**Kick-off: miniature clamp-on table vise**

Model makers, jewellers and electronics hobbyists work at ordinary tables, with no bench to bolt anything to. They need a small vise that clamps to the table edge, holds light work for filing, sawing, drilling and soldering, and goes back in a drawer afterwards. We plan for 100,000 a year.

**Work**
- Jaws at least 30 mm wide. They close fully and open to at least 25 mm.
- A finger force of 30 N at the end of the handle must give at least 400 N on the work at any opening up to 25 mm.
- The grip must stay when the hand lets go.

**Table**
- Tops 10 to 30 mm thick, with a square or slightly rounded edge. The top overhangs its underframe by 70 mm; everything under the table, moving parts included, must work within that.
- The same 30 N must press the vise to the table with at least 600 N.
- Tightening must not score the table.

**Size and mass**
- Closed up, with handles folded in, it fits a box of 100 x 110 x 45 mm inside.
- No more than 200 g.

**Use and surroundings**
- Indoors, with filings, hand sweat and a little oil. Hobby use, a few hours a week.
- Whatever the fingers push on must be blunt and comfortable.

**Making it**
We make small hand tools. Assembly is by hand at benches with small presses. Nobody will file, scrape or match parts to make them fit.

# The design

**What 30 N has to do**

Two forces matter: 400 N on the work and 600 N on the table, each from one finger. The grip has to hold by itself, so I start with screws. A cam would clamp faster, but the tables vary by 20 mm. A 20 mm throw needs 10 mm of eccentricity, and a cam locks only if that is under about 0.15 of its radius. That means a cam 133 mm across, which does not fit the 110 mm box.

Both screws are M8 x 1.25. The lead angle is 3.2 degrees against a friction angle near 10, so they stay put. Opening 25 mm takes 20 turns.

A sliding bar, 55 mm over its end caps, reaches 39.5 mm from the jaw screw's axis when pushed to one side. With the finger at 38 mm, 30 N gives about 1.1 N m. At a friction of 0.15, the jaw screw uses 0.83 mm of effective radius in the thread and 0.72 under the head: 1.1 N m / 1.55 mm is about 700 N. The clamp screw turns on a smaller shoulder, and I rate it at 800 N.

**Where the handle can swing**

The jaw screw lies 18 mm above the table, and its handle sweeps almost 40 mm. A handle over the tabletop would hit it. So the fixed jaw stands on a post outside the table edge, and the screw passes through that post with its head on the outside. It pulls the far jaw toward the user. The frame's back slants inward by 14 degrees below the post, away from the sweeping bar.

The alternative is a screw that pushes a near jaw toward a fixed far one. It needs a threaded post as well as the far jaw, and a thrust joint in the moving jaw. When the screw pulls, one post is both fixed jaw and bearing.

**Guiding the far jaw**

The work sits 14.5 mm above the screw, so 500 N tips the jaw backward with 7.25 N m. Two guide rods would resist that, but they need parallel bores and more pieces, and nobody may fit them by hand. I cast a dovetail rail on the shelf instead, 15 mm wide with 45 degree flanks. The jaw's sole presses on the shelf at the rear, and the dovetail holds its front down.

At 25 mm open, 19.5 mm of rail, the slot's full length, and 13.3 mm of screw are still in the jaw. The couple has an arm of roughly 16 mm, so its forces are about 460 N once friction's own moment is counted. Greased, at 0.1, the sole and the sloping flanks take some 110 N of the 700. That leaves about 590 N, and I rate the grip at 500 N.

The rail has to outlast the screw. If it ended 10 mm sooner, only 4.5 mm would be engaged at 30 mm open, and the jaw would leave it at 34.5 mm with the screw still in place. It could then break loose under a saw or drill. As it is, 14.5 mm is engaged at 30 mm, and 6.2 mm where the screw runs out of the jaw at 38.3 mm.

**The C-frame**

The frame, shelf, rail and post are one die casting in aluminium A380. At this volume the die pays for itself, and one casting keeps jaw, rail and table seat in line. Zinc would cast as well, but the two castings weigh about 108 g of the total in aluminium and would weigh about 265 g in zinc, over the limit by themselves.

The die parts on the middle plane, so most walls have 1.5 degrees of draft to each side. The table seat has none across the vise; it must lie flat. The upright is an I-section, a 3 mm inner flange and a 2.7 mm rim joined by a web, so the metal lies where bending needs it. A pocket cores out the thick foot of the post.

Under the table load, the shelf is the highly stressed place. Next to the throat's radius, 800 N acts at 14 mm: 11.2 N m on a section modulus of about 121 mm³ is some 93 MPa. The radius raises that; I estimate 110 MPa, still to be tested, against a yield of 160. At the post's bore, 7.25 N m on the 6.7 mm of width left beside the hole gives about 36 MPa, and somewhat more once the rounded edges and the flared mouth are taken off.

The casting is painted first, then the bore is drilled and the lug tapped, so nothing needs masking. The moving jaw is cast in the same alloy, drawn along its travel. One broach stroke after painting sizes its slot and sole, which is meant to replace hand fitting.

**Not scoring the table**

A bare screw end would turn against the wood. I put a pressed steel pad, 27 mm across, on a pin at the screw's tip. The pad stops when it touches, and the screw's shoulder turns beneath it. The pin's hollow end is flared inside the dish and ends 0.55 mm below the rim, so only the rim touches the table.

Pine crushes across the grain at some 3 to 5 MPa. The edge of a plain 17 mm dish has only 86 mm², so 800 N would press at about 9 MPa. So the pad has a flat rim, 16 mm across inside and 27 mm outside. With the finger at the very end of the handle, 1.2 N m over 0.83 mm in the thread and 0.43 mm at the shoulder is about 950 N, and 950 N / 371 mm² is 2.6 MPa.

**Steel parts and fingers**

Both screws are cold formed from C10C steel, thread rolled, cross-drilled and nickel plated. The jaw screw also has a cut groove for a bought E-clip, DIN 6799 size 6. The clip holds the screw in place while the thread pushes the jaw open, and carries nothing while gripping. The smallest section in the load path is that groove, 6 mm across: 700 N / 28.3 mm² is 25 MPa.

The handles are 3.5 mm drawn C45 wire. With 30 N at the very end, 35.5 mm out from the clamp screw's head, the bending stress is about 250 MPa, which hard-drawn C45 carries. Each end is pinched to 4.4 mm after the bar is through its 3.8 mm hole, so the bar stays in even without caps. The caps are moulded in soft TPE and stretched on.

**Putting it together**

1. Lay the pad on a flaring horn in the throat, wind the clamp screw through the lug into it, and press on the screw's head. The horn takes the force, not the frame.
2. Slide the moving jaw onto the greased rail from behind.
3. Pass the jaw screw through the post, wind it into the jaw, and press the clip into its groove.
4. Put a bar through each head, pinch both ends and push on the caps.

That makes twelve pieces of eight kinds.

**Against the brief**

- Jaw width: met. The smaller flat face is 34.2 mm wide.
- Opening: met. The faces meet when shut, and I rate the opening at 30 mm.
- Grip of 400 N: about 590 N by calculation at 25 mm open, rated at 500. It depends on grease, so it is to be tested.
- Grip stays: met, by the lead angle.
- Tables of 10 to 30 mm: met. The pad closes to the shelf and opens to 35.5 mm.
- Overhang of 70 mm: met. The clamp handle sweeps to 54 mm from a square edge, and to about 60 mm if a rounded edge goes deeper into the throat.
- Table force of 600 N: 800 N by calculation, to be tested.
- No scoring: missed on the softest pine if the clamp screw is oiled. The pad does not turn under load, and 30 N at the very end of the handle presses its rim on the table at 2.6 MPa, below the 3 at which the softest pine crushes. That is at a friction of 0.15; at 0.1 it is about 1,330 N and 3.6 MPa. The clamp handle must be shorter: 600 N needs only 0.76 N m. To be tested.
- Box: met, at 95 x 95 x 36 mm with the bars folded in.
- Mass: met, at 181 g.
- Surroundings: nickel and paint against sweat, filings on the greased rail, and wear of the aluminium threads, are to be tested.
- Blunt handles: met, with domed soft caps. Comfort is to be tested.
- No hand fitting: not shown yet. Slot and bore are cut to size, but the rail stays as cast and painted. Its tolerance and paint must be added up against the jaw's play before release.

Some weak spots stay open. There is no rear stop; one must be added, fitted once the jaw is on, that ends its travel at 30 mm. Past 30 mm, rail and screw hold less and less of the jaw until the screw runs out of it, so work wider than that must not be clamped. Nothing prevents it, and on the screw's last turns the jaw could break loose under a saw or drill. The jaw has 0.22 mm of upright play before paint and tips about 0.7 degrees at 25 mm open. The jaw screw floats 2.8 mm, so about two turns are lost on reversing. Someone who puts 2 N m on the clamp, with pliers for instance, makes about 1,600 N; I expect the throat to start yielding near 1,160 N. With an oiled screw, 30 N on the present handle passes that too. The shorter handle mends the second case; the first needs a thicker shelf at the throat.

design.py (build123d, millimetres) builds the pieces and their assembly, and ends with product, the parts list, where each made piece names the folder of its shop programs. Its other words: bodies: what moves as one, the first standing still; joins: how the copies of a body hold; joints: a tree, each at 0 in the pose drawn; holds_by: the pair that keeps a setting, or hand, or load; stops: copies that meet at the end of a range; couples: gears, screws, belts and cables; order: each copy with the way it comes from, and how far; show: about six seconds of the product at work; stands: false if it is held, hung or bolted down; mounted: what a wall, door or bench holds; set: formed after fitting; comes_out: pulls right out; yearly: how many are made in a year; spec: the ratings, loads, sizes and flows of such a product.

FILE: design.py
"""Miniature clamp-on table vise. The body is measured from the post's outer face (x) and the shelf's top (z)."""
from math import cos, pi, radians, sin, sqrt, tan

from build123d import *


# Threads: M8 x 1.25, right hand, rolled on the screws and tapped in the castings
THREAD, PITCH = 8, 1.25
ROLL_D = THREAD - 0.65 * PITCH

# Die castings
EDGE, CORNER, BLEND, ROOT_R = 1, 2, 1.5, 0.6
DRAFT, STOCK = 1.5, 0.3  # draft, and the least stock on a broached face
SUNK = 0.5  # how far a feature reaches into its neighbour

# Jaws
JAW_X, JAW_TOP, JAW_H, FIXED_L, MOVING_L, JAW_HEEL_R, GRIP_R = 25, 30.5, 7, 13.5, 12, 3, 0.6
JAW_W, OPENING = 36, 30

# Body
POST_L, POST_H, NECK_X, NECK_Z, SCREW_Z, BORE_MOUTH = 13.5, 21.5, 6, 23.5, 12.5, 10
SHELF_L, SHELF_T, NOSE_R = 85.5, 5.5, 10
SPINE_X, SPINE_ANGLE, FLANGE_T, RIM_T = 24, 14, 3, 2.7
THROAT, THROAT_R, HEEL_R = 38.5, 6, 5
CLAMP_X, LUG_R, LUG_T, LUG_BACK = 44, 8.5, 8.5, 5
RAIL_END, RAIL_H, RIB_H = 79.5, 4.5, 0.8  # the rail's foot runs on to the post as a low rib
RAIL_X, RAMP_L, RAMP_R = 35.5, 3.5, 5  # the rail rises from the rib inside the shut jaw
POST_W, SHELF_W, RIM_W, WEB_T = 15, 26, 6, 1  # widths at the level of the shelf's top
SIDE_LEAN, WEB_LEAN = 4.5, -5.5  # the flange narrows toward the lug, web and rim thicken toward the heel
BORE, SEAT_D, SEAT_DEPTH = 8.3, 11.6, 0.3  # bearing and flat seat for the jaw screw
POCKET_W, POCKET_H, POCKET_Z, POCKET_DEPTH = 9, 7, 1.5, 9.5  # cores out the thick foot of the post
RAIL_W, RAIL_ANGLE, RAIL_LAND, RAIL_COVE, LEAD_R = 15, 45, 0.9, 1, 0.4  # dovetail, with a rounded end that leads the jaw on
TROUGH_W, TROUGH_DEPTH, TROUGH_ANGLE, TROUGH_FALL = 4, 1.4, 30, 1.65  # along the rail's top, deepest at its end

# Moving jaw
BLOCK_X, BLOCK_L, BLOCK_H, BLOCK_LIFT, BLOCK_EDGE = 35, 19.5, 23.5, 0.3, 0.5
SHOULDER_Z, SHOULDER_RISE, SHOULDER_R, GUSSET_L = 12, 2, 2.5, 7.5
BLOCK_W, CREST_W = 25, 15
MOUTH_W, LIP_CHAMFER, RUNNER_W = 11, 0.6, 3.5  # the sole slides on the shelf with a runner each side of the slot's mouth
SOLE_PLAY, FLANK_PLAY, ROOF_PLAY, SLOT_R = 0.05, 0.12, 1.1, 1.2  # before the rail is painted

# Screws
HEAD_L, HEAD_R, HEAD_EDGE, NECK_R, TIP_CHAMFER = 9.5, 1.2, 0.3, 0.2, 0.7
JAW_HEAD_D, JAW_SCREW_L, SHANK_L, CONE_L, JAW_THREAD_L = 11, 73, 24.5, 1.5, 44.5
CLAMP_HEAD_D, CLAMP_SCREW_L, CLAMP_THREAD_L = 9.5, 46.5, 44.5
CLIP_AT, GROOVE_D, GROOVE_W, CLIP_D, CLIP_T, CLIP_MOUTH = 16, 6, 0.75, 12, 0.7, 5.3  # E-clip and groove to DIN 6799, size 6
PIN_D, PIN_WALL, PAD_PLAY = 4.5, 0.5, 0.2  # the pad turns on a solid pin with a hollow end
FLARE_D, FLARE_H = 6, 0.75  # only that thin end is spread, inside the pad

# Pad
PAD_D, PAD_H, BOWL_D, PAD_FLOOR_D = 27, 3, 19.6, 9.6  # the bowl is 16 across inside, where the flat rim begins
PAD_T, PAD_HOLE, PAD_GAP = 1.5, 4.8, 0.1  # thickness, hole, and room for the rim under the shelf

# Handles
BAR_D, HANDLE_L, CAP_D, CAP_L, CAP_GAP = 3.5, 55, 6, 10, 1
BAR_L, BAR_CHAMFER, BAR_HOLE, CAP_BORE = 51, 0.6, 3.8, 3.3  # the caps are stretched over the bar
PINCH_AT, PINCH_L, PINCH_T = 22, 3, 2.5  # under each cap the bar is pinched wider than its hole
CAP_DRAFT = 0.7

LUG_TOP = -SHELF_T - THROAT
FRAME_BOTTOM = LUG_TOP - LUG_T
JAW_BOTTOM, GUSSET_TOP = JAW_TOP - JAW_H, JAW_TOP - SUNK
PAD_Z = -SHELF_T - PAD_GAP - PAD_H
TABLE = PAD_Z - LUG_TOP
HANDLE_FREE = HANDLE_L - 2 * CAP_L
PINCH_W = PINCH_T + pi * (BAR_D**2 - PINCH_T**2) / (4 * PINCH_T)
SLOPE = tan(radians(DRAFT))


def outline(*corners):
    """A face through corners (u, v), or (u, v, radius) where they are round."""
    with BuildSketch() as face:
        with BuildLine():
            FilletPolyline([c[:2] for c in corners], radius=[c[2] if c[2:] else 0 for c in corners], close=True)
        make_face()
    return face.sketch


def side_face(width, lean=0):
    """The near side of a feature that is so wide at z = 0 and narrows downward."""
    return Plane((0, -width / 2, 0), z_dir=(0, cos(radians(lean)), sin(radians(lean))))


def slab(width, *corners, edge=EDGE, lean=0, flat=None):
    """The near half of a side outline, drafted from the middle plane, with its outer edges rounded; a wall in the plane flat has no draft."""
    with BuildPart() as half:
        with BuildSketch(Plane.XZ):
            add(outline(*corners))
        extrude(amount=width / 2 + 4 * CORNER, dir=(0, -1, 0))
        walls = half.faces().filter_by(Axis.Y, reverse=True)
        draft([wall for wall in walls if not (flat and flat.contains(wall.center()))], Plane.XZ, DRAFT)
        split(bisect_by=side_face(width, lean))
        if edge:
            fillet(half.faces().filter_by(side_face(width, lean)).sort_by(Axis.Y)[0].edges(), edge)
    return half.part


def both_sides(*corners):
    """All corners of a section across the vise, from the corners (y, z) of one side."""
    return [*corners, *[(-y, *rest) for y, *rest in reversed(corners)]]


def flank(z, play=0):
    """A point on the rail's undercut flank, or so far outside it."""
    return RAIL_W / 2 - (RAIL_H - RAIL_LAND - z) / tan(radians(RAIL_ANGLE)) + play / sin(radians(RAIL_ANGLE)), z


def slot(stock=0):
    """Corners of one side of the moving jaw's dovetail slot, from its lip to its roof, or so far inside it."""
    mouth, play = MOUTH_W / 2 - stock, FLANK_PLAY - stock
    lip = (mouth - flank(0, play)[0]) * tan(radians(RAIL_ANGLE))
    return [(mouth, lip), (*flank(RAIL_H + ROOF_PLAY - stock, play), SLOT_R - stock / 2)]


def slideway():
    """Corners of the room under the moving jaw; the sole's runners follow the shelf's draft."""
    inner, side = MOUTH_W / 2 + LIP_CHAMFER, BLOCK_W / 2 + EDGE
    outer = inner + RUNNER_W
    return both_sides((side, -CORNER), (side, BLOCK_LIFT), (outer + EDGE, BLOCK_LIFT), (outer, SOLE_PLAY - outer * SLOPE),
                      (inner, SOLE_PLAY - inner * SLOPE), (MOUTH_W / 2, LIP_CHAMFER), *slot())


def trough(height):
    """The room in the rail's trough, so high over its floor."""
    floor, mouth = TROUGH_W / 2, TROUGH_W / 2 + height * tan(radians(TROUGH_ANGLE))
    with BuildPart() as room:
        with BuildSketch(Plane((RAIL_END, 0, RAIL_H - TROUGH_DEPTH), x_dir=(0, 1, 0), z_dir=(1, 0, -tan(radians(TROUGH_FALL))))):
            add(outline(*both_sides((floor, 0, EDGE), (mouth, height))))
        extrude(amount=RAIL_END - JAW_X - CORNER, both=True)
    return room.part


def spine(z, inset=0):
    """A point on the frame's slanted back, or so far inside it."""
    return -z * tan(radians(SPINE_ANGLE)) + inset / cos(radians(SPINE_ANGLE)), z


def edge_at(part, *point):
    return part.edges().sort_by(lambda edge: edge.distance_to(point))[0]


def clamp_frame():
    """Near half of the C: shelf, inner flange and lug, with a rimmed web behind the flange."""
    nose_x, lug_x, web_x = CLAMP_X + LUG_R, CLAMP_X - LUG_BACK, SPINE_X - FLANGE_T
    top, web_z, rim_z = 2 * SUNK - SHELF_T, LUG_TOP - FLANGE_T, FRAME_BOTTOM + RIM_T
    with BuildPart() as frame:
        add(slab(SHELF_W, (0, 0), (SHELF_L, 0), (SHELF_L, -SHELF_T), (SPINE_X, -SHELF_T),
                 (SPINE_X, LUG_TOP, THROAT_R), (nose_x, LUG_TOP), (nose_x, FRAME_BOTTOM), (lug_x, FRAME_BOTTOM),
                 (lug_x, web_z, EDGE), (web_x, web_z, THROAT_R + FLANGE_T), (web_x, -SHELF_T + SUNK, FLANGE_T),
                 spine(-SHELF_T + SUNK), edge=0, lean=SIDE_LEAN, flat=Plane.XY.offset(-SHELF_T)))
        # The flat table seat runs into the throat's radius
        fillet(edge_at(frame, SPINE_X, -SHELF_W / 4, -SHELF_T), THROAT_R)
        # Round noses on shelf and lug, then the edges all round the side
        fillet(edge_at(frame, SHELF_L, -SHELF_W / 2, -SHELF_T / 2), NOSE_R)
        fillet(edge_at(frame, nose_x, -LUG_R, LUG_TOP - LUG_T / 2), LUG_R - SUNK)
        edges = frame.faces().filter_by(side_face(SHELF_W, SIDE_LEAN))[0].edges()
        fillet([e for e in edges if e.center().X < CLAMP_X or e.length > 2 * LUG_T], EDGE)
        # Outer rim
        add(slab(RIM_W, spine(-EDGE), (*spine(FRAME_BOTTOM), HEEL_R), (CLAMP_X, FRAME_BOTTOM), (CLAMP_X, rim_z),
                 (*spine(rim_z, RIM_T), HEEL_R - RIM_T), (*spine(top, RIM_T), FLANGE_T), (POST_L, top), (POST_L, -EDGE),
                 lean=WEB_LEAN))
        # Web, blended into rim and flange
        add(slab(WEB_T, spine(top, EDGE), (*spine(FRAME_BOTTOM + EDGE, EDGE), HEEL_R), (CLAMP_X, FRAME_BOTTOM + EDGE),
                 (CLAMP_X, LUG_TOP - EDGE), (SPINE_X - EDGE, LUG_TOP - EDGE, THROAT_R), (SPINE_X - EDGE, top),
                 edge=0, lean=WEB_LEAN))
        fillet(frame.faces().filter_by(side_face(WEB_T, WEB_LEAN)).sort_by(Axis.Y)[-1].edges(), ROOT_R)
    return frame.part


def fixed_jaw():
    """Near half of the post, with its gusset and the wide jaw bar."""
    back, toe = JAW_X - FIXED_L, POST_L + 2 * CORNER
    side, foot = POST_W / 2, CORNER - SHELF_T
    cove, ledge = side - 0.1, side + BLEND
    with BuildPart() as post:
        add(slab(POST_W, (0, 0), spine(foot), (toe, foot), (toe, -SUNK), (POST_L, -SUNK, CORNER + SUNK),
                 (POST_L, JAW_BOTTOM + SUNK, CORNER + SUNK), (toe, JAW_BOTTOM + SUNK), (toe, GUSSET_TOP),
                 (back, GUSSET_TOP, BLEND), (NECK_X, NECK_Z, EDGE), (0, POST_H, CORNER)))
        add(slab(JAW_W, (back, JAW_BOTTOM, JAW_HEEL_R), (JAW_X + CORNER, JAW_BOTTOM), (JAW_X + CORNER, JAW_TOP), (back, JAW_TOP, CORNER)))
        # Flat gripping face
        split(bisect_by=Plane.YZ.offset(JAW_X), keep=Keep.BOTTOM)
        fillet([e for e in post.faces().sort_by(Axis.X)[-1].edges() if e.center().Y < -EDGE], GRIP_R)
        fillet(edge_at(post, back, -side, JAW_TOP - JAW_H / 2), BLEND)
        # Cove along the foot of the post
        with BuildSketch(Plane.YZ.offset(BLEND)):
            add(outline((0, foot), (-ledge, foot), (-ledge, -SUNK), (-cove, -SUNK, BLEND), (-cove, CORNER), (0, CORNER)))
        extrude(amount=POST_L - 2 * BLEND)
    return post.part


def rail():
    """Near half of the dovetail rail, with the ramp and rib that lead it into the post."""
    with BuildPart() as half:
        add(slab(RAIL_W, (POST_L - CORNER, -1), (RAIL_END, -1), (RAIL_END, RAIL_H, EDGE), (RAIL_X + RAMP_L, RAIL_H, CORNER),
                 (RAIL_X, RIB_H, RAMP_R), (POST_L - CORNER, RIB_H), edge=EDGE / 2))
        # Undercut flank, rounded at its end
        with BuildSketch(Plane.YZ):
            add(outline(*both_sides(flank(-1), flank(RAIL_H + 1))))
        extrude(amount=SHELF_L, mode=Mode.INTERSECT)
        fillet(edge_at(half, RAIL_END, -flank(RAIL_H / 2)[0], RAIL_H / 2), LEAD_R)
    return half.part


def body_blank():
    """The body as cast, before its holes are cored and drilled."""
    with BuildPart() as body:
        add(clamp_frame())
        add(fixed_jaw())
        add(rail())
        fillet(edge_at(body, RAIL_END, -EDGE, 0), RAIL_COVE)  # runs on along the rail's foot
        mirror(about=Plane.XZ)
        add(trough(RAIL_H), mode=Mode.SUBTRACT)
        # Seat for the screw's head, and the pocket under it
        with BuildSketch(Plane.YZ):
            with Locations((0, SCREW_Z)):
                Circle(SEAT_D / 2)
        extrude(amount=SEAT_DEPTH, mode=Mode.SUBTRACT)
        with BuildSketch(Plane.YZ):
            with Locations((0, POCKET_Z)):
                RectangleRounded(POCKET_W, POCKET_H, CORNER)
        extrude(amount=POCKET_DEPTH, taper=2 * DRAFT, mode=Mode.SUBTRACT)
        fillet(body.edges(Select.LAST).group_by(Axis.X)[-1], EDGE)
        # Flared inner mouth of the bore
        with Locations(Location((POST_L, 0, SCREW_Z), (0, 90, 0))):
            Cone(BORE_MOUTH / 2 - BLEND, BORE_MOUTH / 2 + BLEND, 2 * BLEND, mode=Mode.SUBTRACT)
    return body.part


def make_body():
    with BuildPart() as body:
        add(body_blank())
        # Bore for the jaw screw, its mouth clear of the radius under the head; thread for the clamp screw
        with Locations(Location((SEAT_DEPTH, 0, SCREW_Z), (0, -90, 0))):
            CounterSinkHole(BORE / 2, BORE / 2 + NECK_R, POST_L + EDGE, 90)
        with Locations((CLAMP_X, 0, LUG_TOP)):
            Hole(THREAD / 2, LUG_T + EDGE)
    return body.part


def jaw_blank():
    """The moving jaw before it is cored and machined, drafted along its travel from the block's front (x = 0)."""
    back, sole, crest = JAW_X + MOVING_L - BLOCK_X, -STOCK - (BLOCK_L + MOUTH_W / 2) * SLOPE, CREST_W / 2
    with BuildPart() as bar:
        with BuildSketch(Plane.YZ.offset(back)):
            with Locations((0, JAW_TOP - JAW_H / 2)):
                Rectangle(JAW_W, JAW_H)
        extrude(amount=-MOVING_L, taper=DRAFT)
        fillet(bar.edges().filter_by(Axis.Y).group_by(Axis.X)[-1], BLEND)
        fillet([e for e in bar.edges() if abs(e.center().Y) > EDGE and e.center().X > back - MOVING_L + EDGE], EDGE)
        fillet(bar.faces().sort_by(Axis.X)[0].edges(), GRIP_R)
    with BuildPart() as jaw:
        # Shouldered block
        with BuildSketch(Plane.YZ):
            add(outline(*both_sides((BLOCK_W / 2, sole), (BLOCK_W / 2, SHOULDER_Z, SHOULDER_R),
                                    (crest, SHOULDER_Z + SHOULDER_RISE, SHOULDER_R), (crest, JAW_TOP + 1))))
        extrude(amount=BLOCK_L + 1)
        draft(jaw.faces().filter_by(Axis.X, reverse=True), Plane.YZ, DRAFT)
        # Side outline with the gusset
        with BuildSketch(Plane.XZ):
            add(outline((0, sole), (BLOCK_L, sole + (BLOCK_L + 1) * SLOPE, CORNER),
                        (BLOCK_L, BLOCK_H - (BLOCK_L - GUSSET_L) * SLOPE, CORNER), (GUSSET_L, BLOCK_H, EDGE),
                        (back - SUNK, GUSSET_TOP), (0, GUSSET_TOP)))
        extrude(amount=BLOCK_W, both=True, mode=Mode.INTERSECT)
        fillet([edge_at(jaw, BLOCK_L, y, BLOCK_H - 2 * CORNER) for y in (-crest, crest)], BLEND)
        fillet([e for e in jaw.faces().sort_by(Axis.X)[0].edges() if e.center().Z < GUSSET_TOP - EDGE], BLOCK_EDGE)
        # Jaw bar, blended into the block
        add(bar.part)
        fillet([edge_at(jaw, back, y, JAW_TOP - JAW_H / 2) for y in (-crest, crest)], EDGE)
    return jaw.part


def make_moving_jaw():
    with BuildPart() as jaw:
        add(jaw_blank())
        # Sole, dovetail slot and the thread for the jaw screw
        with BuildSketch(Plane.YZ):
            add(outline(*slideway()))
            with Locations((0, SCREW_Z)):
                Circle(THREAD / 2)
        extrude(amount=BLOCK_L, mode=Mode.SUBTRACT)
    return jaw.part


def head(diameter, shank):
    """Corners of a screw's head, from the axis round to the shank; it bears at z = 0."""
    return [(0, HEAD_L), (diameter / 2, HEAD_L, HEAD_R), (diameter / 2, 0, HEAD_EDGE), (shank / 2, 0, NECK_R)]


def threaded(tip, length):
    """Corners of a rolled thread, from its run-out to its chamfered tip."""
    return [(ROLL_D / 2, tip + length), (THREAD / 2, tip + length), (THREAD / 2, tip + TIP_CHAMFER), (THREAD / 2 - TIP_CHAMFER, tip)]


def screw(*corners):
    """A screw about z, with the cross hole for its bar along x."""
    with BuildPart() as turned:
        with BuildSketch(Plane.XZ):
            add(outline(*corners))
        revolve(axis=Axis.Z)
        with Locations(Location((0, 0, HEAD_L / 2), (0, 90, 0))):
            Hole(BAR_HOLE / 2)
    return turned.part


def make_jaw_screw():
    r, groove_end = THREAD / 2, -CLIP_AT - GROOVE_W
    groove = [(r, -CLIP_AT), (GROOVE_D / 2, -CLIP_AT), (GROOVE_D / 2, groove_end), (r, groove_end)]
    neck = [(r, -SHANK_L), (ROLL_D / 2, -SHANK_L - CONE_L)]
    return screw(*head(JAW_HEAD_D, THREAD), *groove, *neck, *threaded(-JAW_SCREW_L, JAW_THREAD_L), (0, -JAW_SCREW_L))


def pad_pin(flared):
    """Corners of the clamp screw's pin; its hollow end starts clear of the pad, and keeps its volume as it is flared."""
    r, bore, floor = PIN_D / 2, PIN_D / 2 - PIN_WALL, -CLAMP_SCREW_L - PAD_T - PAD_PLAY
    lip = [(r, floor), (FLARE_D / 2, floor - FLARE_H + PIN_WALL / 2), (FLARE_D / 2 - PIN_WALL / 2, floor - FLARE_H), (bore, floor)]
    if not flared:
        tip = floor - revolve(outline(*lip), Axis.Y).volume / (pi * (r**2 - bore**2))
        lip = [(r, tip), (bore, tip), (bore, floor)]
    return [(r, -CLAMP_SCREW_L), *lip, (0, floor)]


def make_clamp_screw(flared=True):
    return screw(*head(CLAMP_HEAD_D, ROLL_D), *threaded(-CLAMP_SCREW_L, CLAMP_THREAD_L), *pad_pin(flared))


def dish(inset=0, top=PAD_H):
    """The outside of the pad's bowl, or the face so far inside it, as a solid up to the rim."""
    floor, flare = PAD_FLOOR_D / 2, (BOWL_D - PAD_FLOOR_D) / 2
    radius = (flare**2 + PAD_H**2) / (2 * PAD_H)
    rim = (floor + sqrt((radius - inset) ** 2 - (radius - top) ** 2), top)
    with BuildPart() as bowl:
        with BuildSketch(Plane.XZ):
            with BuildLine():
                Polyline(rim, (0, top), (0, inset), (floor, inset))
                TangentArc((floor, inset), rim, tangent=(1, 0))
            make_face()
        revolve(axis=Axis.Z)
    return bowl.part


def make_pad():
    with BuildPart() as pad:
        add(dish())
        # Flat rim that spreads the load on the table
        with Locations((0, 0, PAD_H - PAD_T / 2)):
            Cylinder(PAD_D / 2, PAD_T)
        add(dish(PAD_T), mode=Mode.SUBTRACT)
        Hole(PAD_HOLE / 2)
    return pad.part


def make_handle_bar(pinched=True):
    with BuildPart() as bar:
        Cylinder(BAR_D / 2, BAR_L)
        chamfer(bar.edges().filter_by(GeomType.CIRCLE), BAR_CHAMFER)
        if pinched:
            with Locations((0, 0, -PINCH_AT), (0, 0, PINCH_AT)):
                Cylinder(BAR_D, PINCH_L, mode=Mode.SUBTRACT)
            with BuildSketch(Plane.XY.offset(-PINCH_AT), Plane.XY.offset(PINCH_AT)):
                SlotOverall(PINCH_W, PINCH_T)
            extrude(amount=PINCH_L / 2, both=True)
    return bar.part


def make_end_cap():
    """A plain soft sleeve with a domed end; its mouth lies at z = 0."""
    r, bore, dome = CAP_D / 2, CAP_BORE / 2, CAP_L - CAP_D / 2
    with BuildPart() as cap:
        with BuildSketch(Plane.XZ):
            with BuildLine():
                Polyline((bore, dome), (bore, 0), (r + dome * tan(radians(CAP_DRAFT)), 0), (r, dome))
                CenterArc((0, dome), r, 0, 90)
                Line((0, CAP_L), (0, dome + bore))
                CenterArc((0, dome), bore, 0, 90)
            make_face()
        revolve(axis=Axis.Z)
    return cap.part


def make_clip():
    # Bought E-clip, open toward +x, drawn without the reliefs between its three prongs
    with BuildPart() as clip:
        with BuildSketch():
            Circle(CLIP_D / 2)
            Circle(GROOVE_D / 2, mode=Mode.SUBTRACT)
            Rectangle(CLIP_D, CLIP_MOUTH, align=(Align.MIN, Align.CENTER), mode=Mode.SUBTRACT)
        extrude(amount=CLIP_T)
    return clip.part


LIFT = HEAD_L + CLAMP_SCREW_L - PAD_Z
JAW_SLID = HANDLE_FREE / 2 - JAW_HEAD_D / 2 - CAP_GAP
CLAMP_SLID = HANDLE_FREE / 2 - CLAMP_HEAD_D / 2

if __name__ == "__main__":
    bar, cap = make_handle_bar(), make_end_cap()
    shelf = Pos(0, 0, LIFT)
    jaw_axis = shelf * Pos(SEAT_DEPTH, 0, SCREW_Z) * Rot(0, -90, 0)
    clamp_axis = Pos(CLAMP_X, 0, HEAD_L) * Rot(180, 0, 0)
    handles = [axis * Pos(-slid, 0, HEAD_L / 2) * Rot(0, 90, 0) for axis, slid in ((jaw_axis, JAW_SLID), (clamp_axis, CLAMP_SLID))]
    ends = [Rot(turn, 0, 0) * Pos(0, 0, HANDLE_FREE / 2) for turn in (0, 180)]
    assembly = Compound(children=[
        shelf * make_body(),  # Body-1
        shelf * Pos(BLOCK_X, 0, 0) * make_moving_jaw(),  # Moving jaw-1
        jaw_axis * make_jaw_screw(),  # Jaw screw-1
        jaw_axis * Pos(0, 0, -CLIP_AT - (GROOVE_W + CLIP_T) / 2) * Rot(0, 0, 90) * make_clip(),  # Retaining clip-1
        clamp_axis * make_clamp_screw(),  # Clamp screw-1
        shelf * Pos(CLAMP_X, 0, PAD_Z) * make_pad(),  # Pad-1
        *[handle * bar for handle in handles],  # Handle bar
        *[handle * end * cap for handle in handles for end in ends],  # End cap
    ])

M8 = {"d": THREAD, "pitch": PITCH}
OPEN_TURNS, TABLE_TURNS = 360 * OPENING / PITCH, 360 * TABLE / PITCH
JAW_HEAD_AT, CLAMP_HEAD_AT = [SEAT_DEPTH - HEAD_L / 2, 0, LIFT + SCREW_Z], [CLAMP_X, 0, HEAD_L / 2]
JAW_BAR_RANGE = [-CAP_GAP, HANDLE_FREE - JAW_HEAD_D - CAP_GAP]

CLAMP_BAR_RANGE = [0, HANDLE_FREE - CLAMP_HEAD_D]
JAW_FACE_AT = [JAW_X, 0, LIFT + JAW_TOP - JAW_H / 2]
TORQUE, TABLE_GRIP = 1.1, 800  # N m from 30 N on a handle, and the N that it puts on the table
GRIP = 500  # N on the work from that torque, with the rail greased
PAINT, NICKEL = "#a4a6b2 paint", "nickel"

product = {
    "name": "Miniature clamp-on table vise",
    "yearly": 100000,

    "pieces": {
        "Body": {"folder": "body", "material": "aluminium A380", "finish": PAINT,
                 "threads": [{**M8, "male": False, "from": [CLAMP_X, 0, FRAME_BOTTOM], "to": [CLAMP_X, 0, LUG_TOP]}]},
        "Moving jaw": {"folder": "moving_jaw", "material": "aluminium A380", "finish": PAINT,
                       "threads": [{**M8, "male": False, "from": [0, 0, SCREW_Z], "to": [BLOCK_L, 0, SCREW_Z]}]},
        "Jaw screw": {"folder": "jaw_screw", "material": "cold-heading steel C10C", "finish": NICKEL,
                      "threads": [{**M8, "male": True, "from": [0, 0, JAW_THREAD_L - JAW_SCREW_L], "to": [0, 0, -JAW_SCREW_L]}]},
        "Clamp screw": {"folder": "clamp_screw", "material": "cold-heading steel C10C", "finish": NICKEL, "set": True,
                        "threads": [{**M8, "male": True, "from": [0, 0, CLAMP_THREAD_L - CLAMP_SCREW_L], "to": [0, 0, -CLAMP_SCREW_L]}]},
        "Pad": {"folder": "pad", "material": "steel DC01", "finish": NICKEL},
        "Handle bar": {"folder": "handle_bar", "material": "steel C45", "finish": NICKEL, "set": True},
        "End cap": {"folder": "end_cap", "material": "TPE", "finish": "#ee3a3c plastic"},
        "Retaining clip": {"bought": "DIN6799 6", "finish": "blackened steel"},
    },
    "bodies": {
        "frame": ["Body-1"],
        "jaw": ["Moving jaw-1"],
        "jaw screw": ["Jaw screw-1", "Retaining clip-1"],
        "jaw handle": ["Handle bar-1", "End cap-1", "End cap-2"],
        "clamp screw": ["Clamp screw-1"],
        "pad": ["Pad-1"],
        "clamp handle": ["Handle bar-2", "End cap-3", "End cap-4"],
    },
    "joins": [["Retaining clip-1", "Jaw screw-1", "snap"],
              *[[f"End cap-{n + 1}", f"Handle bar-{n // 2 + 1}", "press"] for n in range(4)]],
    "joints": [
        # The screw also floats 2.8 between head and clip, so about two turns are lost when it is reversed
        {"name": "wind", "type": "hinge", "on": "frame", "moves": "jaw screw", "at": [POST_L / 2, 0, LIFT + SCREW_Z], "axis": [-1, 0, 0], "range": [0, OPEN_TURNS]},
        # The range is the rated opening; with no rear stop, the jaw winds off the screw at 38.3 and slides off the rail at 44.5
        {"name": "open", "type": "slide", "on": "frame", "moves": "jaw", "at": [BLOCK_X + BLOCK_L / 2, 0, LIFT + RAIL_H / 2], "axis": [1, 0, 0],
         "range": [0, OPENING], "comes_out": True},
        {"name": "clamp", "type": "screw", "on": "frame", "moves": "clamp screw", "at": [CLAMP_X, 0, LIFT + LUG_TOP], "axis": [0, 0, -1],
         "pitch": PITCH, "range": [0, TABLE_TURNS]},
        {"name": "swivel", "type": "hinge", "on": "clamp screw", "moves": "pad", "at": [CLAMP_X, 0, LIFT + PAD_Z], "axis": [0, 0, 1]},
        {"name": "jaw bar", "type": "slide", "on": "jaw screw", "moves": "jaw handle", "at": JAW_HEAD_AT, "axis": [0, 0, 1],
         "range": JAW_BAR_RANGE, "holds_by": "posed"},
        {"name": "clamp bar", "type": "slide", "on": "clamp screw", "moves": "clamp handle", "at": CLAMP_HEAD_AT, "axis": [1, 0, 0],
         "range": CLAMP_BAR_RANGE},
    ],
    "couples": [{"follows": "open", "drive": "wind", "ratio": PITCH / 360, "between": ["Moving jaw-1", "Jaw screw-1"]}],
    "stops": [
        {"joint": "open", "at": 0, "between": ["Moving jaw-1", "Body-1"]},
        {"joint": "clamp", "at": 0, "between": ["Pad-1", "Body-1"]},
        {"joint": "clamp", "at": TABLE_TURNS, "between": ["Pad-1", "Body-1"]},
        *[{"joint": "jaw bar", "at": at, "between": [f"End cap-{n}", "Jaw screw-1"]} for n, at in enumerate(JAW_BAR_RANGE, 1)],
        *[{"joint": "clamp bar", "at": at, "between": [f"End cap-{n}", "Clamp screw-1"]} for n, at in enumerate(CLAMP_BAR_RANGE, 3)],
    ],
    "order": [
        {"put": ["Body-1"]},
        # The pad lies on a flaring horn in the throat; the screw is wound through the lug into it, and a press on its head flares the pin
        {"put": ["Pad-1"], "path": [[0, 0, -25], [60, 0, 0]]},
        {"put": ["Clamp screw-1"], "from": [0, 0, -1], "travel": 55},
        {"put": ["Moving jaw-1"], "from": [1, 0, 0], "travel": 65},
        {"put": ["Jaw screw-1"], "from": [-1, 0, 0], "travel": 80},
        {"put": ["Retaining clip-1"], "from": [0, -1, 0], "travel": 25},
        # Each bar is pinched at both ends before its caps go on
        {"put": ["Handle bar-1"], "from": [0, 0, -1], "travel": 40},
        {"put": ["End cap-1"], "from": [0, 0, 1], "travel": 15},
        {"put": ["End cap-2"], "from": [0, 0, -1], "travel": 15},
        {"put": ["Handle bar-2"], "from": [-1, 0, 0], "travel": 40},
        {"put": ["End cap-3"], "from": [1, 0, 0], "travel": 15},
        {"put": ["End cap-4"], "from": [-1, 0, 0], "travel": 15},
    ],
    "show": [
        {"move": {"wind": OPEN_TURNS * 0.6}, "seconds": 2},
        {"move": {"wind": 0}, "seconds": 2},
        {"move": {"clamp": TABLE_TURNS * 0.4}, "seconds": 1.3},
        {"move": {"clamp": 0}, "seconds": 1.3},
    ],
    "spec": {
        "size": [95, 36, 95],
        "grams": 181,
        "work": [{"drive": "wind", "by": "finger", "out": "open", "travel": OPENING, "newtons": GRIP}],
        "loads": [{"joint": "wind", "newton_metres": TORQUE}, {"joint": "clamp", "newton_metres": TORQUE},
                  {"on": "Moving jaw-1", "newtons": GRIP, "way": [1, 0, 0], "at": JAW_FACE_AT},
                  {"on": "Pad-1", "newtons": TABLE_GRIP, "way": [0, 0, -1], "at": [CLAMP_X, 0, LIFT - SHELF_T]}],
    },
    "stands": False,
    "mounted": ["Body-1"],
}
